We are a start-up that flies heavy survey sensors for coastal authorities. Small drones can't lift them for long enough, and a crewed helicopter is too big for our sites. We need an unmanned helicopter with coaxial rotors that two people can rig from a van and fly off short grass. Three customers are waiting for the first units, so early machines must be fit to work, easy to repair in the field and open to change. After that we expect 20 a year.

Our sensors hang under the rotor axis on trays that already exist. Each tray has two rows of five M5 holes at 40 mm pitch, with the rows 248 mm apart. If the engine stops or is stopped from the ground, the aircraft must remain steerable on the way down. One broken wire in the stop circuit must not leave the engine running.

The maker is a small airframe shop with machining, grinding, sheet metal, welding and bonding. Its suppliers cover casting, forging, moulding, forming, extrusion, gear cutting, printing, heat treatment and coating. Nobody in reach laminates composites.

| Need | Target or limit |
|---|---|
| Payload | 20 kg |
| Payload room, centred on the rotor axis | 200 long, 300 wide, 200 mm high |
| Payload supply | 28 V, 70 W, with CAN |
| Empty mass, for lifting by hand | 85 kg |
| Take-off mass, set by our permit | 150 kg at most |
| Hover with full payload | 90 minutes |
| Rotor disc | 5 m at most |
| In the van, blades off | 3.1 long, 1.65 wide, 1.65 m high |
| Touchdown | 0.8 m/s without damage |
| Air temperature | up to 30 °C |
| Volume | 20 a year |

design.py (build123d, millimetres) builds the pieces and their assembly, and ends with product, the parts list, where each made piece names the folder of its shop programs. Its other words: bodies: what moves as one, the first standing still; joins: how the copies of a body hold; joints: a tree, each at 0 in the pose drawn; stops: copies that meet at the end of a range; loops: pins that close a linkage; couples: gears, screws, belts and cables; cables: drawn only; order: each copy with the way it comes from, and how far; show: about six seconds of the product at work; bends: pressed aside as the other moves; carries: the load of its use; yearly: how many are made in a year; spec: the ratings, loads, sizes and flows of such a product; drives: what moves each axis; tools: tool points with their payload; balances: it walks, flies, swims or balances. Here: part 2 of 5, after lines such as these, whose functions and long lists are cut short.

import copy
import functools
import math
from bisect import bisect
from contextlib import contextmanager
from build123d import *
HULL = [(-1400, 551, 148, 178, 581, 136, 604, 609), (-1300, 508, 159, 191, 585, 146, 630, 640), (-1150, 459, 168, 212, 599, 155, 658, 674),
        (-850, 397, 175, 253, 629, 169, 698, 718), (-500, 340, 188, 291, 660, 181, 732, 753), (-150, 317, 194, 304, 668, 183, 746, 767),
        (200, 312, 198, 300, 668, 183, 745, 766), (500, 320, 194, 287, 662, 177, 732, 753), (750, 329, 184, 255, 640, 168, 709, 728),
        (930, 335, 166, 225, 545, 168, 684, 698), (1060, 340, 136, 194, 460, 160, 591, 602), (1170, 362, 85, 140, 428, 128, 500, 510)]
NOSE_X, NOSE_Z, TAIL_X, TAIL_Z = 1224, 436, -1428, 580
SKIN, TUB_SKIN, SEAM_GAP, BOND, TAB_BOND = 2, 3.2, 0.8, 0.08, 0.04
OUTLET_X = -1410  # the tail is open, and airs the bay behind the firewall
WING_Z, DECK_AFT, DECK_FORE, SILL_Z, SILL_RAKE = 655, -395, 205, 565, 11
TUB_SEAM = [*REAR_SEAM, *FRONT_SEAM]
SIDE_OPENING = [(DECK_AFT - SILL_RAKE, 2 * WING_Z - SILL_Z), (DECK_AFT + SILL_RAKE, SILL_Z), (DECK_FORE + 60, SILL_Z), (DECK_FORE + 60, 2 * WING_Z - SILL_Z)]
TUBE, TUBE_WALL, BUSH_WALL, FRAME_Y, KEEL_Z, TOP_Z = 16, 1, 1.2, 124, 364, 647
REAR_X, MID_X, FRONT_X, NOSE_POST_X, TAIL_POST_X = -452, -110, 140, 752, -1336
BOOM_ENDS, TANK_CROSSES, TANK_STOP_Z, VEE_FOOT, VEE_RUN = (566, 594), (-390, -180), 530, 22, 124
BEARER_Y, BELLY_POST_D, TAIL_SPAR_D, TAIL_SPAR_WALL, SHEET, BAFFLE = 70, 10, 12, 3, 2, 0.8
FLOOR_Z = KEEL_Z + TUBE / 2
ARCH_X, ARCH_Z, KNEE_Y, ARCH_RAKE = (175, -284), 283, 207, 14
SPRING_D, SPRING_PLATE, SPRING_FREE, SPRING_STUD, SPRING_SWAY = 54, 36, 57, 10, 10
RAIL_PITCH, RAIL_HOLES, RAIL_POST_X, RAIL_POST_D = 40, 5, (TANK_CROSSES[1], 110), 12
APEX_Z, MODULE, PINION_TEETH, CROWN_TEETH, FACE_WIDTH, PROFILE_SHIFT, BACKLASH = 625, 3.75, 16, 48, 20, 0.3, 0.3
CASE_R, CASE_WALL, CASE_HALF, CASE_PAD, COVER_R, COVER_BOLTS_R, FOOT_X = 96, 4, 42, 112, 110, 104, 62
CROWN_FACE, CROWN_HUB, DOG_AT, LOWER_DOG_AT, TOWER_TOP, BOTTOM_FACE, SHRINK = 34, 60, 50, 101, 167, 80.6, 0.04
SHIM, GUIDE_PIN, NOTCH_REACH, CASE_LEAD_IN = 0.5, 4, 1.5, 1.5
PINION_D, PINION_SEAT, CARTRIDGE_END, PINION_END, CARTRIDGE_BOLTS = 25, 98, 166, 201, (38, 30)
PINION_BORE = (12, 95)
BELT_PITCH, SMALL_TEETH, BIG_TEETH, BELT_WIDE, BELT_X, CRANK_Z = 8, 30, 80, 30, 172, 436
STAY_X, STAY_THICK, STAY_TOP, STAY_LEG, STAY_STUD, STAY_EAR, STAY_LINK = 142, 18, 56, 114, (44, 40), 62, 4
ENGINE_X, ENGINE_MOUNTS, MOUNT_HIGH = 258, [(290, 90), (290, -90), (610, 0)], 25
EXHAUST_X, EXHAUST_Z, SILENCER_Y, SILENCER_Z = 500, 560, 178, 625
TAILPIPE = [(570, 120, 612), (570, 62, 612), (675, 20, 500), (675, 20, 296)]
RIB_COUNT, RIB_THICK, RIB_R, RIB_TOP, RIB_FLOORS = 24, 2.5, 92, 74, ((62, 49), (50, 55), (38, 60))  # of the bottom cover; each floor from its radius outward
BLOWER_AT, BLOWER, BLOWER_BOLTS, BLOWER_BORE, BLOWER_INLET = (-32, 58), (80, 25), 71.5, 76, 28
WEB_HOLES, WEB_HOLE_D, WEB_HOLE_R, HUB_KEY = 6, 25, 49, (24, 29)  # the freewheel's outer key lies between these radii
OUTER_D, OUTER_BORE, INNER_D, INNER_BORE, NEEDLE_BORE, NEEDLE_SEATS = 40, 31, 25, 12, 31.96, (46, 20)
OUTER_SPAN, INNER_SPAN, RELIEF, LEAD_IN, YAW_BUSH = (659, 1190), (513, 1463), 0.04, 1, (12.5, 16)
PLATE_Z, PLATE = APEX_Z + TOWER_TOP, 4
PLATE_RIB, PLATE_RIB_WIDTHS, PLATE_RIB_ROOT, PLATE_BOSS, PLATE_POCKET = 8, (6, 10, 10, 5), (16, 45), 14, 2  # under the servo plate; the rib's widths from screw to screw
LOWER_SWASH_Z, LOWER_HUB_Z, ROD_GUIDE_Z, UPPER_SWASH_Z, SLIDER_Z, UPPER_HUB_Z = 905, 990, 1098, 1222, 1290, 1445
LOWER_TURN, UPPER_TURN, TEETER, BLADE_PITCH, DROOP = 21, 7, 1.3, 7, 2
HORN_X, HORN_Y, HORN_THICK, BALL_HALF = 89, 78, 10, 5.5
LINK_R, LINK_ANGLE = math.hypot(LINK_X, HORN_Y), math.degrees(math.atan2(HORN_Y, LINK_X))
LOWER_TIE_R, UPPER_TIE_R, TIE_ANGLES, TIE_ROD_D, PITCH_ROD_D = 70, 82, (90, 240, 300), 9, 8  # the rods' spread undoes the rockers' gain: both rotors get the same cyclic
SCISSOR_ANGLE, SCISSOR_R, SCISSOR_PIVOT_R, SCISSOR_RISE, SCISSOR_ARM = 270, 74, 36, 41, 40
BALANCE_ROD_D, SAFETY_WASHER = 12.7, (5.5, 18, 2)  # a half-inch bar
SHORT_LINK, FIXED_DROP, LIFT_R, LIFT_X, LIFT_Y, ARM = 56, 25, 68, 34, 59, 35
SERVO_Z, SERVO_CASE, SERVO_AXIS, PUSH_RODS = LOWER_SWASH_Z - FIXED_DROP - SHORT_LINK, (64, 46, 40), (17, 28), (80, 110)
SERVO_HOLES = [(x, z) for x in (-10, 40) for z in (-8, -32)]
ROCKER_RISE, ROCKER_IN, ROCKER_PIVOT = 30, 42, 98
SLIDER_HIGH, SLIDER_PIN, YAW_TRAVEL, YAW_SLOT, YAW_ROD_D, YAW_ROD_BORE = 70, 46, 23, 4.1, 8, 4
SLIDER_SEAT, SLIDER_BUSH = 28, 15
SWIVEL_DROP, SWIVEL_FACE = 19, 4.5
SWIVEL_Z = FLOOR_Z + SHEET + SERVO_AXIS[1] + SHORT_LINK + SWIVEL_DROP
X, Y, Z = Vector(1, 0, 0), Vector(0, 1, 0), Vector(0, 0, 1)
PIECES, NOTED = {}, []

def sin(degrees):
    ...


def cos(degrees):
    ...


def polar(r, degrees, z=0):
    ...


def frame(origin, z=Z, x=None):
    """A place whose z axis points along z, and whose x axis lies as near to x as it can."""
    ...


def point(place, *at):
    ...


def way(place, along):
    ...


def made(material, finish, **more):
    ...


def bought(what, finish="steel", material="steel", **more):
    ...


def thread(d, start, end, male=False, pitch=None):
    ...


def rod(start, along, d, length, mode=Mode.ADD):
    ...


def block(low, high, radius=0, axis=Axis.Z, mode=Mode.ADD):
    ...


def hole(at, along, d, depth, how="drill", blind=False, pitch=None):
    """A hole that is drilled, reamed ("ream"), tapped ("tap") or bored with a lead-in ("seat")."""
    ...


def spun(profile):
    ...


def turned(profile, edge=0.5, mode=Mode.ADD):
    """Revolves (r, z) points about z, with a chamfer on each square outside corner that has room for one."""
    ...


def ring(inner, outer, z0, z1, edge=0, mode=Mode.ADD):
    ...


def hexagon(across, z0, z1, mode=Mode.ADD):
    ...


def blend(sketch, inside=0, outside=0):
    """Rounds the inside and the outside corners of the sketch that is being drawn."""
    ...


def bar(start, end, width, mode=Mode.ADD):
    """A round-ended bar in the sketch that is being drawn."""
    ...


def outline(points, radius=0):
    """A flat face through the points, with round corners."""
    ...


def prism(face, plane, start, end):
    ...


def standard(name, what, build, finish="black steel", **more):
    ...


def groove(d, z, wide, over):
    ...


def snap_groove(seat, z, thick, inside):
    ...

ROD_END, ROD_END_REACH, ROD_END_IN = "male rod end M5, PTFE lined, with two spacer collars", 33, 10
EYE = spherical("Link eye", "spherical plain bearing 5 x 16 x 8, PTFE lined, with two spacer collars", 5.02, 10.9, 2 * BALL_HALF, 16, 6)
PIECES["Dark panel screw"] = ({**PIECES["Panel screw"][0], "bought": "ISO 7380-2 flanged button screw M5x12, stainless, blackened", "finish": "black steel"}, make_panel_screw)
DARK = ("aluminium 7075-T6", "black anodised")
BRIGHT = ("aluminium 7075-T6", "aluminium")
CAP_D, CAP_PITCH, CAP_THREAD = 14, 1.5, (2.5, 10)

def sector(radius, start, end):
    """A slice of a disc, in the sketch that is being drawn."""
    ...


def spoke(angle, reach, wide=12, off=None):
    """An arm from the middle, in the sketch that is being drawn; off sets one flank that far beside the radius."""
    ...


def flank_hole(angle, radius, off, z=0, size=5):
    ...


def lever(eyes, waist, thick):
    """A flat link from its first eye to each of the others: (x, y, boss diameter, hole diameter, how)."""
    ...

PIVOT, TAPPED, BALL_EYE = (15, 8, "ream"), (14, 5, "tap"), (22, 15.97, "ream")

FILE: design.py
@made(*BRIGHT)
def make_long_push_rod():
    return lever([(0, 0, *PIVOT), (PUSH_RODS[1], 0, *PIVOT)], 7, 6)


@made(*BRIGHT)
def make_yaw_push_rod():
    return lever([(0, 0, *PIVOT), (SHORT_LINK, 0, *PIVOT)], 7, 6)


def control_rod(between, d):
    length = between - 2 * (ROD_END_REACH - ROD_END_IN)
    with BuildPart() as part:
        rod((0, 0, 0), Z, d, length)
        hole((0, 0, 0), Z, 5, ROD_END_IN + 3, "tap", blind=True)
        hole((0, 0, length), -Z, 5, ROD_END_IN + 3, "tap", blind=True)
    return part.part


TIE_LONG = math.hypot(UPPER_SWASH_Z - LOWER_SWASH_Z, UPPER_TIE_R - LOWER_TIE_R)


@made(*DARK)
def make_tie_rod():
    return control_rod(TIE_LONG, TIE_ROD_D)


@made("steel C45", "blackened steel")
def make_balance_rod():
    """The tie rod that stands alone. It is of steel, and so balances the other two and both scissors, at the height of their centre of mass."""
    return control_rod(TIE_LONG, BALANCE_ROD_D)


@made(*BRIGHT)
def make_lower_pitch_rod():
    return control_rod(LOWER_HUB_Z - LOWER_SWASH_Z, PITCH_ROD_D)


@made(*BRIGHT)
def make_upper_pitch_rod():
    return control_rod(UPPER_HUB_Z - UPPER_SWASH_Z - ROCKER_RISE, PITCH_ROD_D)


@made(*DARK)
def make_scissor_collar():
    with BuildPart() as part:
        with BuildSketch() as plan:
            Circle(27)
            with Locations((SCISSOR_PIVOT_R / 2 + 3.5, -3)):
                Rectangle(SCISSOR_PIVOT_R + 7, 12)
            blend(plan, 3.5, 1)
        extrude(amount=6, both=True)
        hole((0, 0, 6), -Z, OUTER_D, 12, "seat")
        hole((SCISSOR_PIVOT_R, 3, 0), -Y, 5, 12, "tap")
        hole((-27, 0, 0), X, 6, 8, "tap")
    return part.part


@made("acetal (POM)", "white plastic")
def make_rod_guide():
    """Three forks that keep the tie rods from whipping."""
    reach = round(LOWER_TIE_R + (UPPER_TIE_R - LOWER_TIE_R) * (ROD_GUIDE_Z + 6 - LOWER_SWASH_Z) / (UPPER_SWASH_Z - LOWER_SWASH_Z), 1)
    rods = list(zip(TIE_ANGLES, (BALANCE_ROD_D, TIE_ROD_D, TIE_ROD_D)))
    with BuildPart() as part:
        with BuildSketch() as plan:
            Circle(29)
            spoke(180, 33, 14)
            for angle, d in rods:
                bar((0, 0), polar(reach - 12, angle), 12)
                with Locations(polar(reach - 2, angle)):
                    Circle(d / 2 + 8.5)
            for angle, d in rods:
                bar(polar(reach - 1, angle), polar(reach + 20, angle), d + 6, Mode.SUBTRACT)
            Circle(OUTER_D / 2 + 0.1, mode=Mode.SUBTRACT)
            blend(plan, 3, 0.8)
        extrude(amount=12)
        hole((-33, 0, 6), X, 6, 14, "tap")
    return part.part


@made("acetal (POM)", "white plastic")
def make_link_guide():
    with BuildPart() as part:
        with BuildSketch() as plan:
            Circle(24)
            bar((20 - LINK_R, 0), (LINK_R - 20, 0), 12)
            with Locations((LINK_R - 4, 0), (4 - LINK_R, 0)):
                Circle(19)
            for side in (1, -1):
                bar((side * (LINK_R - 3), 0), (side * (LINK_R + 20), 0), 27, Mode.SUBTRACT)
            Circle(INNER_D / 2 + 0.5, mode=Mode.SUBTRACT)
            blend(plan, 4, 0.8)
        extrude(amount=8)
        for side in (1, -1):
            hole((side * 18.5, 0, 8), -Z, 4.5, 8)
    return part.part


SLIDER_LUG = UPPER_SWASH_Z + ROCKER_RISE + SHORT_LINK - SLIDER_Z


@made(*BRIGHT)
def make_yaw_slider():
    """It slides on the inner shaft in a lined bush at each end."""
    with BuildPart() as part:
        with BuildSketch(Plane.XY.offset(SLIDER_LUG - 6)) as plan:
            Circle(24)
            spoke(0, ROCKER_IN + 7, off=BALL_HALF)
            spoke(180, ROCKER_IN + 7, off=3.1)
            blend(plan, 5.5, 1)
        extrude(amount=12)
        rod((0, 0, 0), Z, 48, SLIDER_HIGH)
        hole((0, 0, SLIDER_HIGH), -Z, SLIDER_SEAT, SLIDER_HIGH, "seat")
        flank_hole(0, ROCKER_IN, BALL_HALF, SLIDER_LUG)
        flank_hole(180, ROCKER_IN, 3.1, SLIDER_LUG)
        hole((0, 24, SLIDER_PIN), -Y, 3.98, 48, "ream")
        for side in (1, -1):
            hole((side * 18.5, 0, SLIDER_HIGH), -Z, 4, 10, "tap", blind=True)
    return part.part


@made("stainless steel 304", "stainless steel")
def make_yaw_rod():
    pin = SLIDER_Z + SLIDER_PIN - SWIVEL_Z - 3
    with BuildPart() as part:
        ring(YAW_ROD_BORE, YAW_ROD_D, 0, pin + 8)
        hole((0, 0, 0), Z, 5, 12, "tap", blind=True)
        hole((0, YAW_ROD_D / 2, pin), -Y, 3.98, YAW_ROD_D, "ream")
    return part.part


@made("phosphor bronze", "bronze")
def make_yaw_bush():
    seat, length = YAW_BUSH[0] / 2 + 0.045, YAW_BUSH[1] - 2
    with BuildPart() as part:
        turned([(YAW_ROD_D / 2 + 0.1, -3), (9, -3), (9, 0), (seat, 0), (seat, length), (YAW_ROD_D / 2 + 0.1, length)])
    return part.part


@made(*DARK)
def make_yaw_swivel():
    """Its lug brings the push rod under the middle of the bearing."""
    with BuildPart() as part:
        rod((0, 0, -6), Z, 30, 12)
        rod((0, 0, -6), Z, 16, 12, Mode.SUBTRACT)
        block((-7, -SWIVEL_FACE - 8.5, -SWIVEL_DROP - 7), (7, -SWIVEL_FACE, -6), 1)
        hole((0, 0, 6), -Z, 19, 9, "seat")
        snap_groove(19, 3, 1.2, True)
        hole((0, -SWIVEL_FACE, -SWIVEL_DROP), -Y, 5, 8.5, "tap")
    return part.part


# ---------------------------------------------------------------- servos and their plate
SERVO = "brushless servo actuator 28 V, 15 N m, 3 A peak, with absolute position sensor and arm"

SERVO_LEAD = (SERVO_CASE[0] / 2 - SERVO_AXIS[0], -SERVO_AXIS[1] - 2, -SERVO_CASE[2] / 2)


@bought(SERVO, "#38383c paint", "aluminium", grams=400, threads=[thread(4, (x, -SERVO_AXIS[1], z), (x, 9 - SERVO_AXIS[1], z)) for x, z in SERVO_HOLES])
def make_servo_case():
    """The output leaves along z from the origin; y is up."""
    (long, high, deep), (x, y) = SERVO_CASE, SERVO_AXIS
    with BuildPart() as part:
        block((-x, -y, -deep), (long - x, high - y, 0), 3, Axis.Y)
        rod((0, 0, -8), Z, 12.06, 8, Mode.SUBTRACT)
        for a, c in SERVO_HOLES:
            rod((a, -y, c), Y, 4, 9, Mode.SUBTRACT)
        rod(SERVO_LEAD, Y, 10, 3)
    return part.part


@bought(SERVO, "black anodised", "aluminium", grams=30, threads=[thread(5, (ARM, 0, 10.5), (ARM, 0, 2.5))])
def make_servo_arm():
    with BuildPart() as part:
        with BuildSketch(Plane.XY.offset(2.5)):
            Circle(10)
            bar((0, 0), (ARM, 0), 13)
        extrude(amount=8)
        rod((0, 0, -7.9), Z, 12, 11)
        rod((0, 0, 0.1), Z, 18, 3)
        rod((ARM, 0, 0), Z, 5, 11, Mode.SUBTRACT)
    return part.part


CRANK_X, CRANK_FACE = LIFT_X + ARM, LIFT_Y - BALL_HALF
SERVOS = {"port": frame((CRANK_X + PUSH_RODS[1], CRANK_FACE - 10.5, SERVO_Z), Y, -X), "starboard": frame((CRANK_X + PUSH_RODS[0], 10.5 - CRANK_FACE, SERVO_Z), -Y, X),
          "rear": frame((-LIFT_R - ARM, -13.6, SERVO_Z), Y, -X), "yaw": frame((ARM, -10.5 - SWIVEL_FACE, SWIVEL_Z - SWIVEL_DROP - SHORT_LINK), Y, -X)}
POST_HIGH, POST_Y, POST_SCREWS = SERVO_Z - PLATE_Z - PLATE, CRANK_FACE - 14.1, 9
TOWER_SCREWS = [polar(36, 45 + 90 * k) for k in range(4)]
PLATE_POCKETS = [[(46, -28), (130, -28), (130, 28), (46, 28)], [(-54, -8), (-54, 58), (-172, -8)]]


def servo_feet(name):
    """By turns from the row beside the output and from the far row."""
    return [point(SERVOS[name], x, -SERVO_AXIS[1], z) for x, z in SERVO_HOLES]


@made(*DARK)
def make_crank_post():
    with BuildPart() as part:
        with BuildSketch() as side:
            Polygon((-15, -POST_HIGH), (15, -POST_HIGH), (15, 16 - POST_HIGH), (8, 10), (-8, 10), (-15, 16 - POST_HIGH), align=None)
            fillet(side.vertices().filter_by_position(Axis.Y, -20, 20), 4)
        extrude(amount=6, both=True)
        hole((0, 0, 6), -Z, 8, 12, "tap")
        for side in (1, -1):
            hole((side * POST_SCREWS, -POST_HIGH, 0), Y, 4, 10, "tap", blind=True)
    return part.part


@made("aluminium 6061-T6", "black anodised")
def make_servo_plate():
    """A rib runs from the tower under each crank post and its servo, and takes the push rod's moment between the two."""
    with BuildPart() as part:
        with BuildSketch():
            add(outline([(-164, -62), (40, -62), (202, -49), (202, 49), (40, 62), (-60, 62), (-164, 4)], 8))
            Circle(29, mode=Mode.SUBTRACT)
        extrude(amount=PLATE)
        for corners in PLATE_POCKETS:
            window(corners, 9, Plane.XY, 0, PLATE_POCKET)
        for name, side in (("port", 1), ("starboard", -1)):
            bosses = sorted([(CRANK_X + a * POST_SCREWS, side * POST_Y) for a in (1, -1)] + [(p.X, p.Y) for p in servo_feet(name)[::2]])
            with BuildSketch() as rib:
                for start, end, wide in zip([(PLATE_RIB_ROOT[0], side * PLATE_RIB_ROOT[1]), *bosses], bosses, PLATE_RIB_WIDTHS):
                    bar(start, end, wide)
                with Locations(*bosses):
                    Circle(PLATE_BOSS / 2)
                blend(rib, inside=4)
            extrude(amount=PLATE_RIB, dir=-Z)
        for p in TOWER_SCREWS:
            hole((p.X, p.Y, PLATE), -Z, 5.5, PLATE)
        for name in ("port", "starboard", "rear"):
            hole((*tuple(point(SERVOS[name], SERVO_LEAD))[:2], PLATE), -Z, 14, PLATE)
        posts = [Vector(CRANK_X + a * POST_SCREWS, b * POST_Y) for a in (1, -1) for b in (1, -1)]
        for p in posts + [foot for name in ("port", "starboard", "rear") for foot in servo_feet(name)]:
            hole((p.X, p.Y, PLATE), -Z, 4.5, PLATE + PLATE_RIB)
    return part.part


# ---------------------------------------------------------------- bevel gears
GEAR_STEEL = ("case-hardening steel 16MnCr5", "dark grey steel")
CASE_METAL = ("aluminium 6061-T6", "aluminium")
CONE = MODULE / 2 * math.hypot(PINION_TEETH, CROWN_TEETH)
TOE = 1 - FACE_WIDTH / CONE
GAP_SPAN, PRESSURE_ANGLE = (TOE - 0.06, 1.04), 20
CROWN_DOGS, UPPER_NOTCH, LOWER_NOTCH = (0, 120, 240), CROWN_HUB - GUIDE_PIN / 2, CROWN_FACE + GUIDE_PIN / 2


def back_cone(teeth, out, side=0):
    """The point that lies so far out from the pitch circle at the heel. The apex is the origin, and the gear lies along +z."""
    angle = math.degrees(math.asin(MODULE * teeth / 2 / CONE))
    return Vector(CONE * sin(angle) + out * cos(angle), side, CONE * cos(angle) - out * sin(angle))


def tooth_gap(teeth):
    """The section of the gap on +x, at the heel: two involute flanks and a full round root."""
    shift = PROFILE_SHIFT if teeth == PINION_TEETH else -PROFILE_SHIFT
    pitch = CONE * math.tan(math.asin(MODULE * teeth / 2 / CONE))
    base = pitch * cos(PRESSURE_ANGLE)

    def involute(r):
        return math.tan(math.acos(base / r)) - math.acos(base / r)
    half = (MODULE * (math.pi / 2 - 2 * shift * math.tan(math.radians(PRESSURE_ANGLE))) + BACKLASH / 2) / 2 / pitch - involute(pitch)
    low, high = max(base, pitch - (1 - shift) * MODULE), pitch + (1.25 + shift) * MODULE
    flank = [(r * math.cos(half + involute(r)) - pitch, r * math.sin(half + involute(r))) for r in (low + (high - low) * (k / 5) ** 1.5 for k in range(6))]
    left, right = (Edge.make_spline([back_cone(teeth, out, side * y) for out, y in flank]) for side in (1, -1))
    return [left, Edge.make_tangent_arc(left @ 0, -(left % 0), right @ 0), right, Edge.make_line(right @ 1, left @ 1)]


def cut_teeth(teeth, first=0):
    heel = Wire(tooth_gap(teeth))
    gap = Solid.make_loft([heel.transform_geometry(Matrix([[f, 0, 0, 0], [0, f, 0, 0], [0, 0, f, 0]])) for f in GAP_SPAN], ruled=True)
    add([Rot(0, 0, first + 360 / teeth * k) * gap for k in range(teeth)], mode=Mode.SUBTRACT)


def cone_corner(teeth, out, share=1):
    p = back_cone(teeth, out) * share
    return round(p.X, 2), round(p.Z, 2)


def crown(bore, hub, hub_face, notch):
    """Warmed, it slides up its shaft until the guide pin lies in the notch: that stops it, and clocks it for its three dogs. The oil runs back through its web.
    The hardened gears are lapped as a set, which no step says"""
    tip = (1 - PROFILE_SHIFT) * MODULE
    front, back = cone_corner(CROWN_TEETH, -8, TOE), cone_corner(CROWN_TEETH, -10)
    with BuildPart() as part:
        turned([(bore / 2, CROWN_FACE), (front[0] - 2, CROWN_FACE), (front[0], CROWN_FACE - 2), front, cone_corner(CROWN_TEETH, tip, TOE), cone_corner(CROWN_TEETH, tip), back, (hub / 2 + 2, back[1] + 1), (hub / 2, back[1] + 3),
                (hub / 2, CROWN_HUB - 3), (hub_face / 2, CROWN_HUB), (bore / 2, CROWN_HUB)])
        cut_teeth(CROWN_TEETH)
        with BuildSketch(Plane.XY.offset(notch)):
            bar((0, 0), (-bore / 2 - NOTCH_REACH, 0), GUIDE_PIN + 0.1)
        extrude(amount=GUIDE_PIN / 2, both=True, mode=Mode.SUBTRACT)
        for angle in CROWN_DOGS:
            hole(polar(hub / 2, angle, DOG_AT), -polar(1, angle), 8, (hub - bore) / 2 + 1, "tap")
        for k in range(WEB_HOLES):
            hole(polar(WEB_HOLE_R, 360 / WEB_HOLES * (k + 0.5), CROWN_FACE), Z, WEB_HOLE_D, back[1] + 1 - CROWN_FACE)
    return part.part


@made(*GEAR_STEEL)
def make_upper_crown():
    return crown(OUTER_D - SHRINK, 58, 48, UPPER_NOTCH)


@made(*GEAR_STEEL)
def make_lower_crown():
    return crown(INNER_D - SHRINK, 42, 33, LOWER_NOTCH)


KEY_SPAN, KEY_WIDE, KEY_HIGH, KEY_FLOOR = (BELT_X + 2, BELT_X + 27), 8, 5, 9.4  # the low key of DIN 6885 sheet 3, as a CSK 25 PP takes it


@made(*GEAR_STEEL)
def make_pinion():
    tip = (1 + PROFILE_SHIFT) * MODULE
    front, back = cone_corner(PINION_TEETH, tip, TOE), cone_corner(PINION_TEETH, -6)
    with BuildPart() as part:
        turned([(0, front[1]), front, cone_corner(PINION_TEETH, tip), back, (15.5, PINION_SEAT - 2), (15.5, PINION_SEAT), (PINION_D / 2, PINION_SEAT), (PINION_D / 2, PINION_END), (0, PINION_END)])
        cut_teeth(PINION_TEETH, 180 / PINION_TEETH)
        with BuildSketch(Plane.YZ.offset(KEY_FLOOR)):
            bar((0, KEY_SPAN[0] + KEY_WIDE / 2), (0, KEY_SPAN[1] - KEY_WIDE / 2), KEY_WIDE)
        extrude(amount=5, mode=Mode.SUBTRACT)
        hole((0, 0, PINION_END), -Z, 8, 18, "tap", blind=True)
        hole((0, 0, front[1]), Z, *PINION_BORE, blind=True)
    return part.part


@bought("parallel key DIN 6885-3 A 8 x 5 x 25")
def make_key():
    with BuildPart() as part:
        with BuildSketch(Plane.YZ.offset(KEY_FLOOR)):
            SlotOverall(KEY_SPAN[1] - KEY_SPAN[0] - 0.04, KEY_WIDE - 0.02, rotation=90)
        extrude(amount=KEY_HIGH)
    return part.part


@bought("parallel key DIN 6885-3 B 8 x 5 x 28")
def make_hub_key():
    """Between the freewheel's outer rings and the big pulley."""
    with BuildPart() as part:
        block((HUB_KEY[0] + 0.02, 0.01 - KEY_WIDE / 2, 1), (HUB_KEY[1] - 0.02, KEY_WIDE / 2 - 0.01, BELT_WIDE - 1))
    return part.part


# ---------------------------------------------------------------- gearbox, about the apex
COVER_BOLTS = [polar(COVER_BOLTS_R, 30 + 60 * k) for k in range(6)]
CARTRIDGE_HOLES = [(a * CARTRIDGE_BOLTS[0], b * CARTRIDGE_BOLTS[1]) for a in (1, -1) for b in (1, -1)]
FEET = [(a * FOOT_X, b * FRAME_Y) for a in (1, -1) for b in (1, -1)]
FOOT_LEVEL, COVER_FLANGE, SPIGOT, PORT_R, PORT_FACE = TOP_Z + TUBE / 2 - APEX_Z, 7, 7, 78, CASE_HALF + 11
SENSOR_AT, GLASS_AT, SIDE_PAD, COVER_TOP, DRAIN_ANGLE, PROBE_ANGLE = (-14, -30), (14, -16), 110, CASE_HALF + COVER_FLANGE, 90, 180


def lead_in(at, along, d, depth):
    """A cone of 30 degrees at a bore's mouth, which an O-ring slides into."""
    add(frame(at, along) * spun([(0, 0), (d / 2 + depth * sin(30) / cos(30), 0), (d / 2, depth), (0, depth)]), mode=Mode.SUBTRACT)
    NOTED.append({"at": tuple(at), "along": tuple(along), "d": d, "depth": depth, "how": "lead-in"})


@made(*CASE_METAL)
def make_gear_case():
    with BuildPart() as part:
        for low, feet in ((-CASE_HALF, []), (FOOT_LEVEL, FEET)):
            with BuildSketch(Plane.XY.offset(low)) as plan:
                Circle(CASE_R + CASE_WALL)
                for angle in (90, 150, 210):
                    add(outline([tuple(polar(r, angle + a))[:2] for r, a in ((CASE_R, -8), (113, 0), (CASE_R, 8))]))
                add(outline([(0, -59), (CASE_PAD - 12, -59), (CASE_PAD, -47), (CASE_PAD, 47), (CASE_PAD - 12, 59), (0, 59)]))
                add(outline([(-40, -85), (-22, -SIDE_PAD - 1), (22, -SIDE_PAD - 1), (40, -85)]))
                for x, y in feet:
                    bar((x / 2, y / 2), (x, y), 22)
                add(Face(plan.wires()[0].offset_2d(10.5).offset_2d(-15.5).offset_2d(5)), mode=Mode.REPLACE)
            extrude(amount=CASE_HALF - low, dir=Z)
        rod((0, 0, -CASE_HALF), Z, 2 * CASE_R, 2 * CASE_HALF, Mode.SUBTRACT)
        for side in (1, -1):
            lead_in(Z * side * CASE_HALF, Z * -side, 2 * CASE_R, CASE_LEAD_IN)
        hole((CASE_PAD, 0, 0), -X, 72, 26, "seat")
        for p in COVER_BOLTS:
            for side in (1, -1):
                hole(p + Z * side * CASE_HALF, Z * -side, 5, 11, "tap", blind=True)
        for y, z in CARTRIDGE_HOLES:
            hole((CASE_PAD, y, z), -X, 6, 14, "tap", blind=True)
        for x, y in FEET:
            hole((x, y, CASE_HALF), -Z, 8.5, CASE_HALF - FOOT_LEVEL)
        hole((SENSOR_AT[0], -SIDE_PAD - 1, SENSOR_AT[1]), Y, 8, 18, "tap")
        hole((GLASS_AT[0], -SIDE_PAD - 1, GLASS_AT[1]), Y, 10, 18, "tap")
    return part.part


def o_groove(seat, z):
    groove(seat - 3.1, z - 1.25, 2.5, seat + 1)


def cover_blank(outside):
    """Flange and spigot, with the profile from the flange round to the bore. It lies along +z from the apex."""
    turned([(CASE_R - 4.5, CASE_HALF - SPIGOT), (CASE_R - 0.03, CASE_HALF - SPIGOT), (CASE_R - 0.03, CASE_HALF + SHIM), (COVER_R, CASE_HALF + SHIM), (COVER_R, COVER_TOP),
            *outside, (64, CASE_HALF + 1), (CASE_R - 4.5, CASE_HALF + 1)])
    o_groove(2 * CASE_R, CASE_HALF - SPIGOT / 2)


def cover_holes(end, bolts_r, ports):
    for p in COVER_BOLTS:
        hole(p + Z * COVER_TOP, -Z, 5.5, COVER_FLANGE - SHIM)
    for k in range(4):
        hole(polar(bolts_r, 45 + 90 * k, end), -Z, 5, 12, "tap", blind=True)
    for angle in ports:
        hole(polar(PORT_R, angle, PORT_FACE), -Z, 10, PORT_FACE - CASE_HALF - 1, "tap")


@made(CASE_METAL[0], "black anodised")
def make_top_cover():
    """Its port faces the starboard side panel."""
    with BuildPart() as part:
        cover_blank([(PORT_R + 13, COVER_TOP), (PORT_R + 9, PORT_FACE), (62, PORT_FACE), (41, 70), (41, TOWER_TOP), (30.99, TOWER_TOP), (30.99, TOWER_TOP - 12), (28.5, TOWER_TOP - 12), (28.5, 87),
                     (25, 87), (25, 84), (27.5, 84), (27.5, CROWN_HUB + 15), (33.99, CROWN_HUB + 15), (33.99, CROWN_HUB), (38, CROWN_HUB)])
        cover_holes(TOWER_TOP, 36, [270])
    return part.part


@made(*CASE_METAL)
def make_bottom_cover():
    """The oil lies on it. Its ribs stand in the blower's jet of outside air: at 380 W of loss on a day of 30 C the case stays under 90 C."""
    ports = (DRAIN_ANGLE, PROBE_ANGLE)
    with BuildPart() as part:
        cover_blank([(RIB_R, COVER_TOP), (RIB_R, RIB_TOP), (38, RIB_TOP), (38, BOTTOM_FACE), (25.99, BOTTOM_FACE), (25.99, CROWN_HUB), (23.5, CROWN_HUB), (23.5, 55), (36, 55)])
        for radius, floor in RIB_FLOORS:
            with BuildSketch(mode=Mode.PRIVATE) as standing:
                Circle(radius)
                for angle in range(0, 360, 360 // RIB_COUNT):
                    if angle not in ports:
                        spoke(angle, RIB_R + 2, RIB_THICK)
                fillet(standing.vertices().filter_by(lambda v: Vector(v).length < radius + 1), 3.2)
            with BuildSketch(Plane.XY.offset(floor)):
                Circle(RIB_R + 1)
                add(standing.sketch, mode=Mode.SUBTRACT)
            extrude(amount=RIB_TOP - floor, mode=Mode.SUBTRACT)
        for angle in ports:
            rod(polar(PORT_R, angle, COVER_TOP), Z, 18, PORT_FACE - COVER_TOP)
        cover_holes(BOTTOM_FACE, 32, ports)
    return part.part


def shim(inner, outer, bolts, d):
    """One of a range from 0.3 to 0.8 thick. The three shims set each gear's distance from the apex, and so the backlash and the contact pattern."""
    with BuildPart() as part:
        ring(inner + 0.4, outer, 0, SHIM)
        for x, y, *_ in bolts:
            hole((x, y, SHIM), -Z, d, SHIM)
    return part.part


@made("stainless steel 304", "stainless steel")
def make_cover_shim():
    return shim(2 * CASE_R, 2 * COVER_R, COVER_BOLTS, 5.5)


@made("stainless steel 304", "stainless steel")
def make_cartridge_shim():
    return shim(72, 112, [(z, y) for y, z in CARTRIDGE_HOLES], 6.6)


CAP_FACE = BOTTOM_FACE + 11


@made(*CASE_METAL)
def make_seal_cap():
    """Bedded on the cover in flange sealant, which isn't drawn"""
    with BuildPart() as part:
        turned([(22.5, BOTTOM_FACE), (38, BOTTOM_FACE), (38, CAP_FACE), (18, CAP_FACE), (18, CAP_FACE - 2), (22.5, CAP_FACE - 2)])
        for k in range(4):
            hole(polar(32, 45 + 90 * k, CAP_FACE), -Z, 5.5, CAP_FACE - BOTTOM_FACE)
    return part.part


@made("alloy steel 42CrMo4", "steel")
def make_lift_collar():
    """Carries the upper rotor's lift to the bottom bearing; its neck is the seal's land. It slips on with retaining compound, up to that bearing."""
    bore = (INNER_D + RELIEF) / 2
    with BuildPart() as part:
        turned([(bore, BOTTOM_FACE), (16, BOTTOM_FACE), (16, CAP_FACE + 2), (21, CAP_FACE + 2), (21, LOWER_DOG_AT + 8), (bore, LOWER_DOG_AT + 8)])
        for angle in CROWN_DOGS:
            hole(polar(21, angle, LOWER_DOG_AT), -polar(1, angle), 8, 9.5, "tap")
    return part.part


MAST_COLLAR_DOG = PLATE_Z + 8


@made(*DARK)
def make_mast_collar():
    with BuildPart() as part:
        turned([(OUTER_D / 2, 0), (23, 0), (23, 1.5), (27, 1.5), (27, 14), (OUTER_D / 2, 14)])
        for side in (1, -1):
            hole((0, side * 27, MAST_COLLAR_DOG - PLATE_Z), Y * -side, 6, 8, "tap")
    return part.part


OUTER_BEARING, CARTRIDGE_FLANGE = CARTRIDGE_END - 22, CASE_PAD + 8


@made(*CASE_METAL)
def make_cartridge():
    with BuildPart() as part:
        turned([(23.49, PINION_SEAT), (35.98, PINION_SEAT), (35.98, CASE_PAD + SHIM), (56, CASE_PAD + SHIM), (56, CARTRIDGE_FLANGE), (32, CARTRIDGE_FLANGE), (29, CARTRIDGE_FLANGE + 8), (29, CARTRIDGE_END),
                (23.49, CARTRIDGE_END), (23.49, OUTER_BEARING), (21, OUTER_BEARING), (21, PINION_SEAT + 12), (23.49, PINION_SEAT + 12)])
        o_groove(72, CASE_PAD - 6)
        for y, z in CARTRIDGE_HOLES:
            hole((z, y, CARTRIDGE_FLANGE), -Z, 6.6, 8 - SHIM)
    return part.part


@made("steel C45", "steel")
def make_pinion_spacer():
    with BuildPart() as part:
        ring(25.1, 31, 0, OUTER_BEARING - PINION_SEAT - 12, 0.4)
    return part.part


@made("steel C45", "steel")
def make_seal_sleeve():
    with BuildPart() as part:
        ring(PINION_D - SHRINK, 30, 0, BELT_X - OUTER_BEARING - 12, 0.4)
    return part.part


@made("mild steel S235", "zinc steel")
def make_end_washer():
    with BuildPart() as part:
        ring(0, 34, 0, 4)
        hole((0, 0, 4), -Z, 8.5, 4)
    return part.part


def plug(name, what, d, length, head, high, finish, material, grams):
    def make_plug():
        with BuildPart() as part:
            rod((0, 0, -length), Z, d, length + high)
            hexagon(head, 0, 6)
        return part.part
    return standard(name, what, make_plug, finish, material=material, grams=grams, threads=[thread(d, (0, 0, 0), (0, 0, -length), True)])

BLOWER_SCREWS = [(BLOWER_AT[0] + a * BLOWER_BOLTS / 2, BLOWER_AT[1] + b * BLOWER_BOLTS / 2) for a in (1, -1) for b in (1, -1)]


@bought("sealed axial fan 80 x 25, 28 V 0.5 A, 120 m3/h, with four M4 in its frame, guard and rubber inlet sleeve", "black plastic", "aluminium", grams=130,
        threads=[thread(4, (x, y, 0), (x, y, -10)) for x, y in BLOWER_SCREWS])
def make_gearbox_blower():
    """It hangs under the floor tray, and draws through the belly."""
    (wide, high), centre = BLOWER, Vector(BLOWER_AT)
    with BuildPart() as part:
        block(centre - Vector(wide / 2, wide / 2, high), centre + Vector(wide / 2, wide / 2, 0), 4)
        rod(centre - Z * high, -Z, wide, BLOWER_INLET)
        rod(centre, -Z, BLOWER_BORE, high + BLOWER_INLET, Mode.SUBTRACT)
        rod(centre, -Z, 34, high)
        for arm in (Vector(wide / 2 - 1, 1.5), Vector(1.5, wide / 2 - 1)):
            block(centre - arm - Z * 4, centre + arm)
        for x, y in BLOWER_SCREWS:
            rod((x, y, 0), -Z, 4, 10, Mode.SUBTRACT)
    return part.part


SCISSOR_COLLARS = (LOWER_SWASH_Z + SCISSOR_RISE, UPPER_SWASH_Z - SCISSOR_RISE)
SLIDER_TURN = UPPER_TURN - LINK_ANGLE
OUTER_SEATS = ((OUTER_SPAN[0], APEX_Z + 87), (PLATE_Z - 12, PLATE_Z))


def shaft_hole(d, bore, angle, z, size, how="drill"):
    hole(polar(d / 2, angle, z), -polar(1, angle), size, (d - bore) / 2 + size / 3, how)


@made("alloy steel 42CrMo4", "blackened steel")
def make_outer_shaft():
    """Only its seats have the full size: bearings and seal slide freely down to them."""
    with BuildPart() as part:
        ring(OUTER_BORE, OUTER_D - RELIEF, *OUTER_SPAN)
        for span in OUTER_SEATS:
            ring(OUTER_BORE, OUTER_D, *span)
        chamfer(part.edges().filter_by(GeomType.CIRCLE).filter_by(lambda e: e.radius > NEEDLE_BORE / 2 and round(e.arc_center.Z) in OUTER_SPAN), LEAD_IN)
        rod(Z * OUTER_SPAN[0], Z, NEEDLE_BORE, NEEDLE_SEATS[0], Mode.SUBTRACT)
        rod(Z * OUTER_SPAN[1], -Z, NEEDLE_BORE, NEEDLE_SEATS[1], Mode.SUBTRACT)
        shaft_hole(OUTER_D, OUTER_BORE, 180, APEX_Z + UPPER_NOTCH, GUIDE_PIN - 0.02, "ream")
        for angle in CROWN_DOGS:
            shaft_hole(OUTER_D, OUTER_BORE, angle, APEX_Z + DOG_AT, 5.5, "ream")
        for angle, z in ((90, MAST_COLLAR_DOG), (270, MAST_COLLAR_DOG), (LOWER_TURN + 180, ROD_GUIDE_Z + 6), *((LOWER_TURN + SCISSOR_ANGLE + 180, z) for z in SCISSOR_COLLARS)):
            shaft_hole(OUTER_D, OUTER_BORE, angle, z, 4.1)
        for angle in (90, 270):
            shaft_hole(OUTER_D, OUTER_BORE, LOWER_TURN + angle, LOWER_HUB_Z, 10, "ream")
    return part.part


@made("alloy steel 42CrMo4", "blackened steel")
def make_inner_shaft():
    """The slot for the yaw pin lies along y. The rotor's torque passes it, so the wall is thick, and hardened up to beyond the slot."""
    with BuildPart() as part:
        ring(INNER_BORE, INNER_D, *INNER_SPAN)
        chamfer(part.edges().filter_by(GeomType.CIRCLE).filter_by(lambda e: e.radius > INNER_BORE / 2 + 1), LEAD_IN)
        hole(Z * INNER_SPAN[0], Z, *YAW_BUSH, "ream", blind=True)
        hole(Z * INNER_SPAN[1], -Z, CAP_D, CAP_THREAD[1] + 2.5, "tap", blind=True, pitch=CAP_PITCH)
        shaft_hole(INNER_D, INNER_BORE, 180 - SLIDER_TURN, APEX_Z - LOWER_NOTCH, GUIDE_PIN - 0.02, "ream")
        for angle in CROWN_DOGS:
            for dog in (DOG_AT, LOWER_DOG_AT):
                shaft_hole(INNER_D, INNER_BORE, angle - SLIDER_TURN, APEX_Z - dog, 5.5, "ream")
        for angle in (90, 270):
            shaft_hole(INNER_D, INNER_BORE, LINK_ANGLE + angle, UPPER_HUB_Z, 10, "ream")
        with BuildSketch(Plane(frame((0, 0, SLIDER_Z + SLIDER_PIN), Y, Z))):
            SlotCenterToCenter(2 * YAW_TRAVEL, YAW_SLOT)
        extrude(amount=INNER_D, both=True, mode=Mode.SUBTRACT)
    return part.part


def tube_plug(d, bore):
    def make_tube_plug():
        with BuildPart() as part:
            turned([(0, -10), (bore / 2 + 0.3, -10), (bore / 2 + 0.3, 0), (d / 2, 0), (d / 2, 2), (0.35 * d, 4), (0, 5)], 0.4)
        return part.part
    return standard(f"Tube plug {d}", f"rubber end plug for tube {d}", make_tube_plug, "black rubber", material="rubber EPDM")


# ---------------------------------------------------------------- belt drive and engine
def pulley_r(teeth):
    """Over the teeth of an HTD 8M pulley."""
    return round(teeth * BELT_PITCH / 2 / math.pi - 0.686, 2)


GROOVE_DEEP, GROOVE_R, GROOVE_FLANK, GROOVE_TIP = 3.6, 2.63, 5, 0.98  # the H8M groove of ISO 13050


def pulley_teeth(teeth):
    """The toothed outline: each groove has a round floor, flanks that open outward, and round tips."""
    outside = pulley_r(teeth)
    floor = X * (outside - GROOVE_DEEP + GROOVE_R)
    flank = floor + polar(GROOVE_R, 90 + GROOVE_FLANK)
    mouth = flank + polar(3, GROOVE_FLANK)
    a, b, c, d = mouth, flank, Vector(flank.X, -flank.Y), Vector(mouth.X, -mouth.Y)
    gap = Face(Wire([Edge.make_line(a, b), Edge.make_three_point_arc(b, floor - X * GROOVE_R, c), Edge.make_line(c, d), Edge.make_line(d, a)]))
    with BuildSketch() as plan:
        Circle(outside)
        with PolarLocations(0, teeth):
            add(gap, mode=Mode.SUBTRACT)
        fillet(plan.vertices().filter_by(lambda v: Vector(v).length > outside - 0.01), GROOVE_TIP)
    return plan.sketch


PULLEY_WIDE, CLUTCH_X, CLUTCH_BOLTS = BELT_WIDE + 2, BELT_X + BELT_WIDE + 2, [polar(24, 90 * k) for k in range(4)]


@made(*CASE_METAL)
def make_big_pulley():
    """A key drives the freewheel's outer rings, hot or cold; the press fit only centres and holds them."""
    with BuildPart() as part:
        extrude(pulley_teeth(BIG_TEETH), amount=PULLEY_WIDE, dir=Z)
        with BuildSketch(Plane.XY.offset(6)):
            Circle(94)
            Circle(36, mode=Mode.SUBTRACT)
        extrude(amount=PULLEY_WIDE, mode=Mode.SUBTRACT)
        with BuildSketch():
            with PolarLocations(63, 6):
                Circle(23)
            Circle(23)
        extrude(amount=PULLEY_WIDE, mode=Mode.SUBTRACT)
        hole((0, 0, PULLEY_WIDE), -Z, 51.92, BELT_WIDE + 0.5, "seat")
        block((0, -KEY_WIDE / 2, 0), (HUB_KEY[1], KEY_WIDE / 2, PULLEY_WIDE), mode=Mode.SUBTRACT)
    return part.part


@made(*CASE_METAL)
def make_small_pulley():
    with BuildPart() as part:
        extrude(pulley_teeth(SMALL_TEETH), amount=PULLEY_WIDE + 1.5, dir=Z)
        hole((0, 0, PULLEY_WIDE + 1.5), -Z, 30, PULLEY_WIDE + 1.5, "seat")
        for p in CLUTCH_BOLTS:
            hole(p + Z * (PULLEY_WIDE + 1.5), -Z, 6.6, PULLEY_WIDE + 1.5)
    return part.part


PULLEY_BACK, SPINDLE_FLANGE, STAY_BEARING, EAR_THICK = CLUTCH_X - PULLEY_WIDE - 1.5, 3, 3.5, FRONT_X + TUBE / 2 - STAY_X


@made(*BRIGHT)
def make_pulley_spindle():
    """Along z from the small pulley's back: the belt's flange, and the journal for the stay's bearing."""
    seat, journal = STAY_X + STAY_BEARING - PULLEY_BACK, 20.01 / 2
    with BuildPart() as part:
        turned([(0, seat - 5), (journal, seat - 5), (journal, seat + 12), (12.5, seat + 12), (12.5, -SPINDLE_FLANGE), (43, -SPINDLE_FLANGE), (43, 0), (14.98, 0), (14.98, 4), (0, 4)])
        snap_groove(20, seat - 1.3, 1.2, False)
        for p in CLUTCH_BOLTS:
            hole(p, -Z, 6.6, SPINDLE_FLANGE)
    return part.part


def stay_eye(outer, reach):
    with BuildSketch() as plan:
        Circle(outer)
        spoke(0, reach, STAY_THICK)
        blend(plan, 8.5, 1)
    return plan.sketch


@made(*BRIGHT)
def make_belt_stay():
    """With its collar it carries the belt's pull past the rubber mounts. One nut locks the stud between them, two more set the tension;
    with the stud screwed down and the link off, the stay swings aside and the belt comes off."""
    with BuildPart() as part:
        extrude(stay_eye(27, STAY_TOP), amount=STAY_THICK)
        with BuildSketch() as plan:
            add(stay_eye(27, STAY_TOP))
            bar((0, 0), (0, STAY_EAR), 16)
            blend(plan, inside=8.5)
        extrude(amount=EAR_THICK)
        hole((0, STAY_EAR, EAR_THICK), -Z, 5, EAR_THICK, "tap")
        rod((0, 0, 0), Z, 37, STAY_THICK, Mode.SUBTRACT)
        hole((0, 0, 0), Z, 41.98, STAY_BEARING + 12, "seat")
        snap_groove(42, STAY_BEARING - 1.6, 1.5, True)
        hole((STAY_TOP, 0, STAY_THICK / 2), -X, 8, 24, "tap", blind=True)
    return part.part


@made(*CASE_METAL)
def make_stay_link():
    """From the stay's ear to the frame: it takes the 380 N with which the belt's slanting span pulls the engine sideways."""
    with BuildPart() as part:
        with BuildSketch():
            bar((STAY_EAR, 0), (FRAME_Y, 0), 15)
        extrude(amount=STAY_LINK)
        for x in (STAY_EAR, FRAME_Y):
            hole((x, 0, STAY_LINK), -Z, 5.3, STAY_LINK)
    return part.part


@made(*BRIGHT)
def make_stay_collar():
    with BuildPart() as part:
        extrude(stay_eye(39, STAY_LEG), amount=STAY_THICK)
        hole((0, 0, STAY_THICK), -Z, 58.05, STAY_THICK, "seat")
        hole((STAY_LEG, 0, STAY_THICK / 2), -X, 8.2, 16, blind=True)
        hole((-39, 0, STAY_THICK / 2), X, 6, 11, "tap")
    return part.part


@bought("two sprag clutch bearings CSK 25 PP side by side, 25 x 52 x 15 each with a keyway in both rings, 170 N m together", grams=280)
def make_freewheel():
    with BuildPart() as part:
        ring(25, 52, 0, BELT_WIDE, 0.6)
        block((0, -4.02, 0), (14.5, 4.02, BELT_WIDE), mode=Mode.SUBTRACT)
        block((HUB_KEY[0], -4.02, 0), (HUB_KEY[1], 4.02, BELT_WIDE), mode=Mode.SUBTRACT)
    return part.part


@bought("high-power timing belt 840-8M-30 with HTD teeth, 30 kW", "black rubber", "rubber CR", grams=150)
def make_belt():
    """Its back; the teeth lie in the pulleys' grooves."""
    def loop(more):
        big, small, apart = pulley_r(BIG_TEETH) + more, pulley_r(SMALL_TEETH) + more, APEX_Z - CRANK_Z
        lean = math.degrees(math.acos((big - small) / apart))
        a, b, c, d = polar(big, lean), polar(big, -lean), X * apart + polar(small, -lean), X * apart + polar(small, lean)
        return Wire([Edge.make_three_point_arc(a, (-big, 0), b), Edge.make_line(b, c), Edge.make_three_point_arc(c, (apart + small, 0), d), Edge.make_line(d, a)])
    with BuildPart() as part:
        extrude(Face(loop(2.2), [loop(0.02)]), amount=BELT_WIDE, dir=Z)
    return part.part


@bought("centrifugal clutch 110, 70 N m, with four M6 in its drum", "dark grey steel", grams=1500, threads=[thread(6, p, p + Z * 14) for p in CLUTCH_BOLTS])
def make_clutch():
    with BuildPart() as part:
        turned([(6, -4), (14.98, -4), (14.98, 0), (52, 0), (55, 3), (55, 44), (12.5, 44), (12.5, 8), (6, 8)])
        for p in CLUTCH_BOLTS:
            rod(p, Z, 6, 14, Mode.SUBTRACT)
    return part.part


ENGINE = "petrol motor, a liquid-cooled two-stroke twin of 400 cm3, 24 kW and 43 N m at 5300 rpm, with starter, 28 V 600 W generator, water pump, injection, throttle servo and air filter"
FOOT_Z = FLOOR_Z + MOUNT_HIGH
CYLINDERS = (ENGINE_X + 110, ENGINE_X + 215)
EXHAUST_BOLTS = [(EXHAUST_X + side * 30, EXHAUST_Z) for side in (1, -1)]


@bought(ENGINE, "cast aluminium", "aluminium", grams=15400, threads=[thread(6, (x, 80, z), (x, 66, z)) for x, z in EXHAUST_BOLTS])
def make_engine():
    with BuildPart() as part:
        add(frame((ENGINE_X, 0, CRANK_Z), X) * spun([(0, 0), (34, 0), (54, 24), (56, 260), (60, 264), (60, 312), (40, 326), (0, 326)]))
        block((CYLINDERS[0] - 56, -56, CRANK_Z), (CYLINDERS[1] + 56, 56, 618), 45)
        block((CYLINDERS[0] - 60, -60, 618), (CYLINDERS[1] + 60, 60, 646), 50)
        for x in CYLINDERS:
            add(Pos(x, 0, 646) * spun([(0, 0), (34, 0), (24, 12), (9, 12), (9, 46), (0, 46)]))
        block((CYLINDERS[0] - 20, 30, EXHAUST_Z - 26), (EXHAUST_X + 42, 80, EXHAUST_Z + 26), 10, Axis.Y)
        block((CYLINDERS[0] - 24, -88, 492), (CYLINDERS[1] + 24, -30, 540), 12, Axis.Y)
        rod((CYLINDERS[0] - 10, -78, 574), X, 62, 150)
        rod((CYLINDERS[0] + 50, -78, 520), Z, 20, 40)
        rod((ENGINE_X + 190, 80, 446), X, 56, 120)
        rod((CYLINDERS[1] + 40, 0, 630), X, 22, 40)
        rod((ENGINE_X + 300, -30, 470), X, 22, 44)
        for x, y in ENGINE_MOUNTS:
            block((x - (16 if y else 50), min(y - 16, -16), FOOT_Z), (x + 16, max(y + 16, 16), FOOT_Z + 12), 8)
            rod((x, y, FOOT_Z), Z, 6.6, 12, Mode.SUBTRACT)
        for x, z in EXHAUST_BOLTS:
            rod((x, 80, z), -Y, 6, 14, Mode.SUBTRACT)
        rod((EXHAUST_X, 80, EXHAUST_Z), -Y, 30, 20, Mode.SUBTRACT)
        rod((ENGINE_X, 0, CRANK_Z), X, 25.06, 240, Mode.SUBTRACT)
    return part.part


@bought(ENGINE, grams=1050, threads=[thread(10, (0, 0, 8), (0, 0, 32))])
def make_crankshaft():
    """Along z from the clutch's face."""
    with BuildPart() as part:
        turned([(5, 8), (12.5, 8), (12.5, ENGINE_X - CLUTCH_X + 239.9), (0, ENGINE_X - CLUTCH_X + 239.9), (0, 32), (5, 32)])
    return part.part


@bought("rubber engine mount 30 x 25, M6 inside at both ends", "black rubber", "rubber NR", grams=35, threads=[thread(6, (0, 0, 0), (0, 0, 10)), thread(6, (0, 0, MOUNT_HIGH), (0, 0, MOUNT_HIGH - 10))])
def make_engine_mount():
    with BuildPart() as part:
        turned([(0, 10), (3, 10), (3, 0), (15, 0), (15, 3), (13, MOUNT_HIGH / 2), (15, MOUNT_HIGH - 3), (15, MOUNT_HIGH), (3, MOUNT_HIGH), (3, MOUNT_HIGH - 10), (0, MOUNT_HIGH - 10)], 0)
    return part.part


def pipe(points, d, radius, mode=Mode.ADD):
    with BuildPart() as part:
        with BuildLine() as line:
            FilletPolyline(*points, radius=radius)
        with BuildSketch(Plane(points[0], z_dir=Vector(points[1]) - Vector(points[0]))):
            Circle(d / 2)
        sweep(path=line.line)
    add(part.part, mode=mode)


@bought("the engine maker's silencer with flange and a heat shield on stand-offs, heat-wrapped", "stainless steel", "stainless steel 304", grams=1400)
def make_silencer():
    """The shield stands between it and the cowl, with the radiator's air passing on both sides."""
    axis, outlet = frame((ENGINE_X + 30, SILENCER_Y, SILENCER_Z), X, Y), Vector(TAILPIPE[0])
    with BuildPart() as part:
        with BuildSketch(Plane(axis)):
            sector(54, -80, 10)
            sector(54, 10, 125)
            Circle(53, mode=Mode.SUBTRACT)
        extrude(amount=320, dir=X)
        add(axis * spun([(0, 0), (22, 0), (40, 30), (40, 305), (26, 320), (0, 320)]))
        for along in (50, 270):
            for angle in (-40, 85):
                rod(point(axis, 0, 0, along), way(axis, polar(1, angle)), 8, 53.5)
        pipe([(EXHAUST_X, 80, EXHAUST_Z), (EXHAUST_X, SILENCER_Y, EXHAUST_Z), (EXHAUST_X, SILENCER_Y, SILENCER_Z)], 34, 22)
        block((EXHAUST_X - 40, 80, EXHAUST_Z - 20), (EXHAUST_X + 40, 86, EXHAUST_Z + 20), 9, Axis.Y)
        rod(outlet - Y * 18, Y, 28, SILENCER_Y - outlet.Y + 18)
        rod(outlet - Y * 18, Y, 26, 60, Mode.SUBTRACT)
        rod((EXHAUST_X, 80, EXHAUST_Z), Y, 30, 30, Mode.SUBTRACT)
        for x, z in EXHAUST_BOLTS:
            rod((x, 80, z), Y, 6.6, 6, Mode.SUBTRACT)
    return part.part


@bought("the engine maker's tail pipe 28, heat-wrapped, with its band clamp", "stainless steel", "stainless steel 304", grams=320)
def make_tail_pipe():
    """It leaves through the front part of the belly's air outlet, and ends below the skin."""
    with BuildPart() as part:
        pipe(TAILPIPE, 34, 36)
        rod(TAILPIPE[0], -Y, 38, 14)
        pipe(TAILPIPE, 26, 36, Mode.SUBTRACT)
        rod(TAILPIPE[0], -Y, 27.96, 19, Mode.SUBTRACT)
    return part.part


RADIATOR_X, RADIATOR_BOLTS, CORE_HALF, CORE_Z, FAN_D = NOSE_POST_X + TUBE / 2 + BAFFLE, (430, 590), 155, (402, 656), 255
RADIATOR_NECKS, FAN_PLUG = ((-60, CORE_Z[1] + 12), (-80, CORE_Z[0] - 12)), (-100, 440)  # y, z


@bought("aluminium radiator with a core of 310 x 254 x 50, 14 kW at 65 K, with fan 28 V 200 W and filler cap, filled", "aluminium", "aluminium", grams=3400,
        threads=[thread(5, (RADIATOR_X, y, z), (RADIATOR_X + 11, y, z)) for y in (FRAME_Y, -FRAME_Y) for z in RADIATOR_BOLTS])
def make_radiator():
    """The fan stands ahead of the core, in the cool air."""
    (low, high), back, front = CORE_Z, RADIATOR_X + 12, RADIATOR_X + 62
    with BuildPart() as part:
        block((RADIATOR_X, -CORE_HALF - 3, low - 24), (front, CORE_HALF + 3, high + 24), 8, Axis.X)
        for y0, y1 in baffle_windows():
            block((RADIATOR_X, y0, low + 4), (back, y1, high - 4), mode=Mode.SUBTRACT)
        for z in range(low + 8, high - 12, 14):
            block((back, HALF - FRAME_Y + 20, z), (back + 4, FRAME_Y - HALF - 20, z + 8), mode=Mode.SUBTRACT)
        for y in (FRAME_Y, -FRAME_Y):
            for z in RADIATOR_BOLTS:
                rod((RADIATOR_X, y, z), X, 5, 11, Mode.SUBTRACT)
        add(frame((front, 0, (low + high) / 2), X) * spun([(0, 0), (FAN_D / 2 + 4, 0), (FAN_D / 2 + 4, 40), (FAN_D / 2, 40), (FAN_D / 2, 8), (48, 8), (48, 56), (0, 56)]))
        for y, z in RADIATOR_NECKS:
            rod((RADIATOR_X, y, z), -X, 22, 30)
        rod((back, *FAN_PLUG), -X, 14, 24)
        rod((RADIATOR_X + 31, 40, high + 24), Z, 26, 12)
    return part.part


# ---------------------------------------------------------------- shell
# A shell of this kind is a glass laminate. The shop has no lay-up: formed sheet, and a cowl in two bonded halves
GLOSS = ("ABS", "#0c0d10 gloss paint")
CROWN_DRAFT, COVER_SLOPE, SHOULDER = 0.02, 0.095, 19


def through(rows, x):
    """The row at x, on curves that pass through the given rows and never overshoot them."""
    xs = [row[0] for row in rows]
    k = min(max(bisect(xs, x) - 1, 0), len(rows) - 2)

    def rate(i):
        return [(b - a) / (xs[i + 1] - xs[i]) for a, b in zip(rows[i], rows[i + 1])]

    def slope(i):
        return rate(0) if i == 0 else rate(i - 1) if i == len(rows) - 1 else [2 * p * q / (p + q) if p * q > 0 else 0 for p, q in zip(rate(i - 1), rate(i))]
    h = xs[k + 1] - xs[k]
    t = (x - xs[k]) / h
    return [(1 + 2 * t) * (1 - t) ** 2 * a + t * (1 - t) ** 2 * h * p + t * t * (3 - 2 * t) * b + t * t * (t - 1) * h * q for a, b, p, q in zip(rows[k], rows[k + 1], slope(k), slope(k + 1))]


def half_section(x):
    """Points from keel to crown: a flat side, a sloping deck edge, and round chine, shoulder and deck corners."""
    _, keel, chine_y, shoulder_y, shoulder_z, deck_y, deck_z, crown = through(HULL, x)
    a, b, c = Vector(x, chine_y, keel + 0.02 * (shoulder_z - keel)), Vector(x, shoulder_y, shoulder_z), Vector(x, deck_y, deck_z)
    net = [Vector(x, 0, keel), Vector(x, 0.62 * chine_y, keel), a, a + (b - a) * 0.32, b + (a - b) * max(0.15, SHOULDER / (a - b).length), b, b + (c - b) * max(0.28, SHOULDER / (c - b).length), b + (c - b) * 0.75, c,
           Vector(x, 0.6 * deck_y, crown - 0.2 * (crown - deck_z)), Vector(x, 0, crown)]
    net = [net[0] * 2 - net[1], *net, net[-2] + Vector(0, -2, 2 * CROWN_DRAFT) * net[-2].Y, net[-1]]
    return [(net[k // 2] * (1 - t) ** 3 + net[k // 2 + 1] * (3 * t ** 3 - 6 * t * t + 4) + net[k // 2 + 2] * (-3 * t ** 3 + 3 * t * t + 3 * t + 1) + net[k // 2 + 3] * t ** 3) / 6
            for k in range(21) for t in [k % 2 / 2]]


def closing(x, tip_x, tip_z, width, steps):
    """Sections that round the hull off from x to its tip, which keeps a share of the width."""
    reach = abs(tip_x - x)
    pairs = list(zip(half_section(x), half_section(x - math.copysign(1, tip_x - x))))
    return [[p * (1 - t) ** 2 + (p + (p - q) * reach) * 2 * t * (1 - t) + Vector(tip_x, width * p.Y, tip_z) * t * t for p, q in pairs] for t in steps]


@functools.cache
def sections():
    xs = [HULL[0][0], -1368, *range(-1320, -1100, 55), *range(-1100, 600, 100), *(600 + 47.5 * k for k in range(13))]
    return closing(xs[0], TAIL_X, TAIL_Z, 0.8, (0.55, 0.3)) + [half_section(x) for x in xs] + closing(xs[-1], NOSE_X, NOSE_Z, 0, (0.2, 0.4, 0.6, 0.75, 0.87))


@functools.cache
def lofted(wall):
    rows, curves = sections(), []
    for i, row in enumerate(rows):
        points, end = [], (i == 0) - (i == len(rows) - 1)
        for j, p in enumerate(row):
            along = sum(((b[j] - a[j]).normalized() for a, b in zip(rows[max(i - 1, 0):i + 1], rows[max(i - 1, 0) + 1:i + 2])), Vector())
            across = (row[j + 1] - p).normalized() + (p - row[j - 1]).normalized() if 0 < j < 20 else Y * (1 if j == 0 else -1)
            inward = along.cross(across).normalized()
            if end:
                inward = X * end + Vector(0, inward.Y, inward.Z) / (1 + abs(inward.X))
            points.append(p + inward * wall)
        curves.append(Edge.make_spline(points, [Y * points[1].Y, Vector(0, -1, CROWN_DRAFT) * points[-2].Y], parameters=list(range(21)), scale=False))
    port = Shell.make_loft([Wire([curve]) for curve in curves]).face()
    ends = [Face(Wire([curve, curve.mirror(Plane.XZ)])) for curve in (curves[0], curves[-1])]
    return Solid(Shell([port, port.mirror(Plane.XZ), *ends])).fix()


def hull(wall=0):
    """The body's outer solid, or the room inside a wall."""
    return copy.deepcopy(lofted(wall))


def on_hull(start, along, wall=0):
    """The place where a line leaves the hull: z points out, y up the side; behind the wing, x follows the shoulder."""
    at, normal = max(lofted(wall).find_intersection_points(Axis(start, along)), key=lambda hit: hit[0].dot(Vector(along)))
    normal = normal if normal.dot(Vector(along)) > 0 else -normal
    shoulder_slope = through(HULL, at.X + 1)[4] - through(HULL, at.X)[4]
    up = Vector(-min(COVER_SLOPE, shoulder_slope) if at.X < DECK_AFT else 0, 0, 1)
    return frame(at, normal, up.cross(normal) if abs(normal.Z) < 0.95 else X)


@functools.cache
def on_side(x, z, side=1):
    return on_hull((x, 0, z), Y * side)


@functools.cache
def on_crown(x, y, side=1):
    """z points out, y away from the wing deck."""
    place = on_hull((x, side * y, 600), Z)
    return frame(place.position, way(place, Z), (X * x).cross(way(place, Z)))


@functools.cache
def on_belly(x, y):
    return on_hull((x, y, KEEL_Z), -Z)


def across(points, y0=-800, y1=800):
    """A cut of the side view, taken across the body."""
    return prism(outline(points), Plane.XZ, -y1, -y0)


def window(points, radius, plane, start, end):
    add(prism(outline(points, radius), plane, start, end), mode=Mode.SUBTRACT)


def skin_hole(place, d):
    hole(point(place, 0, 0, 1.5), way(place, -Z), d, TUB_SKIN + 3.5)


def spar_notch():
    add(Pos(TAIL_POST_X, 0, TAIL_Z) * Box(SPAR_NOTCH[0], 600, SPAR_NOTCH[1], mode=Mode.PRIVATE), mode=Mode.SUBTRACT)


BELLY_POSTS = {"Rear belly post": TANK_CROSSES[1], "Middle belly post": FRONT_X, "Nose belly post": NOSE_POST_X}
BELLY_SCREWS = [(x, side * BEARER_Y) for x in BELLY_POSTS.values() for side in (1, -1)]
SPRINGS, RAIL_POSTS = ([(x, y) for x in xs for y in (FRAME_Y, -FRAME_Y)] for xs in (ARCH_X, RAIL_POST_X))
SPAR_NOTCH, SLOT_CORNER, BELLY_CORNER, VENT_HOSE_AT = (15, 14), 5.5, 24, (-480, -60)
# In the belly: the way out for the engine bay's air and the tail pipe, a hand hole under the oil drain, and the rear bay's cool inlet and drain
BELLY_WINDOWS = [[(x0, y0), (x1, y0), (x1, y1), (x0, y1)] for x0, y0, x1, y1 in ((300, -105, 735, 105), (-30, -105, 30, -50), (-350, -40, -220, 40))]
# Square ones: room for each skid spring to sway, and the gearbox blower's inlet
SQUARE_WINDOWS = [[(x + a * wide / 2, y + b * wide / 2) for a, b in ((1, 1), (-1, 1), (-1, -1), (1, -1))]
                  for (x, y), wide in (*((at, SPRING_D + 2 * SPRING_SWAY) for at in SPRINGS), (BLOWER_AT, BLOWER_BORE - 6))]
# Units in the tub: name, its nut, what it is, place, thread, length, grams
FITTINGS = [("Arming switch", "Switch nut", "two-pole key switch 28 V 100 A", on_side(-640, 520), 30, 48, 150),
            ("Filler coupling", "Filler nut", "dry-break petrol coupling with cap", on_side(-500, 580), 22, 36, 45),
            ("Payload socket", "Socket nut", "sealed keyed socket 28 V 3 A and CAN, with cap,", on_belly(-330, -70), 16, 22, 20)]


@made(*GLOSS)
def make_tub():
    with BuildPart() as part:
        add(hull() & across([*TUB_SEAM, (TUB_SEAM[-1][0], 200), (OUTLET_X, 200)]))
        add(hull(TUB_SKIN), mode=Mode.SUBTRACT)
        spar_notch()
        window(SIDE_OPENING, SLOT_CORNER, Plane.XZ, -400, 400)
        for corners in BELLY_WINDOWS + SQUARE_WINDOWS:
            window(corners, BELLY_CORNER, Plane.XY, 280, 360)
        for x, y in BELLY_SCREWS:
            skin_hole(frame(on_belly(x, y).position, -Z), 5.5)
        for x, y in RAIL_POSTS:
            skin_hole(frame(on_belly(x, y).position, -Z), RAIL_POST_D + 4)
        skin_hole(on_belly(*VENT_HOSE_AT), 8)
        for _, _, _, place, d, _, _ in FITTINGS:
            skin_hole(place, d + 0.5)
    return part.part
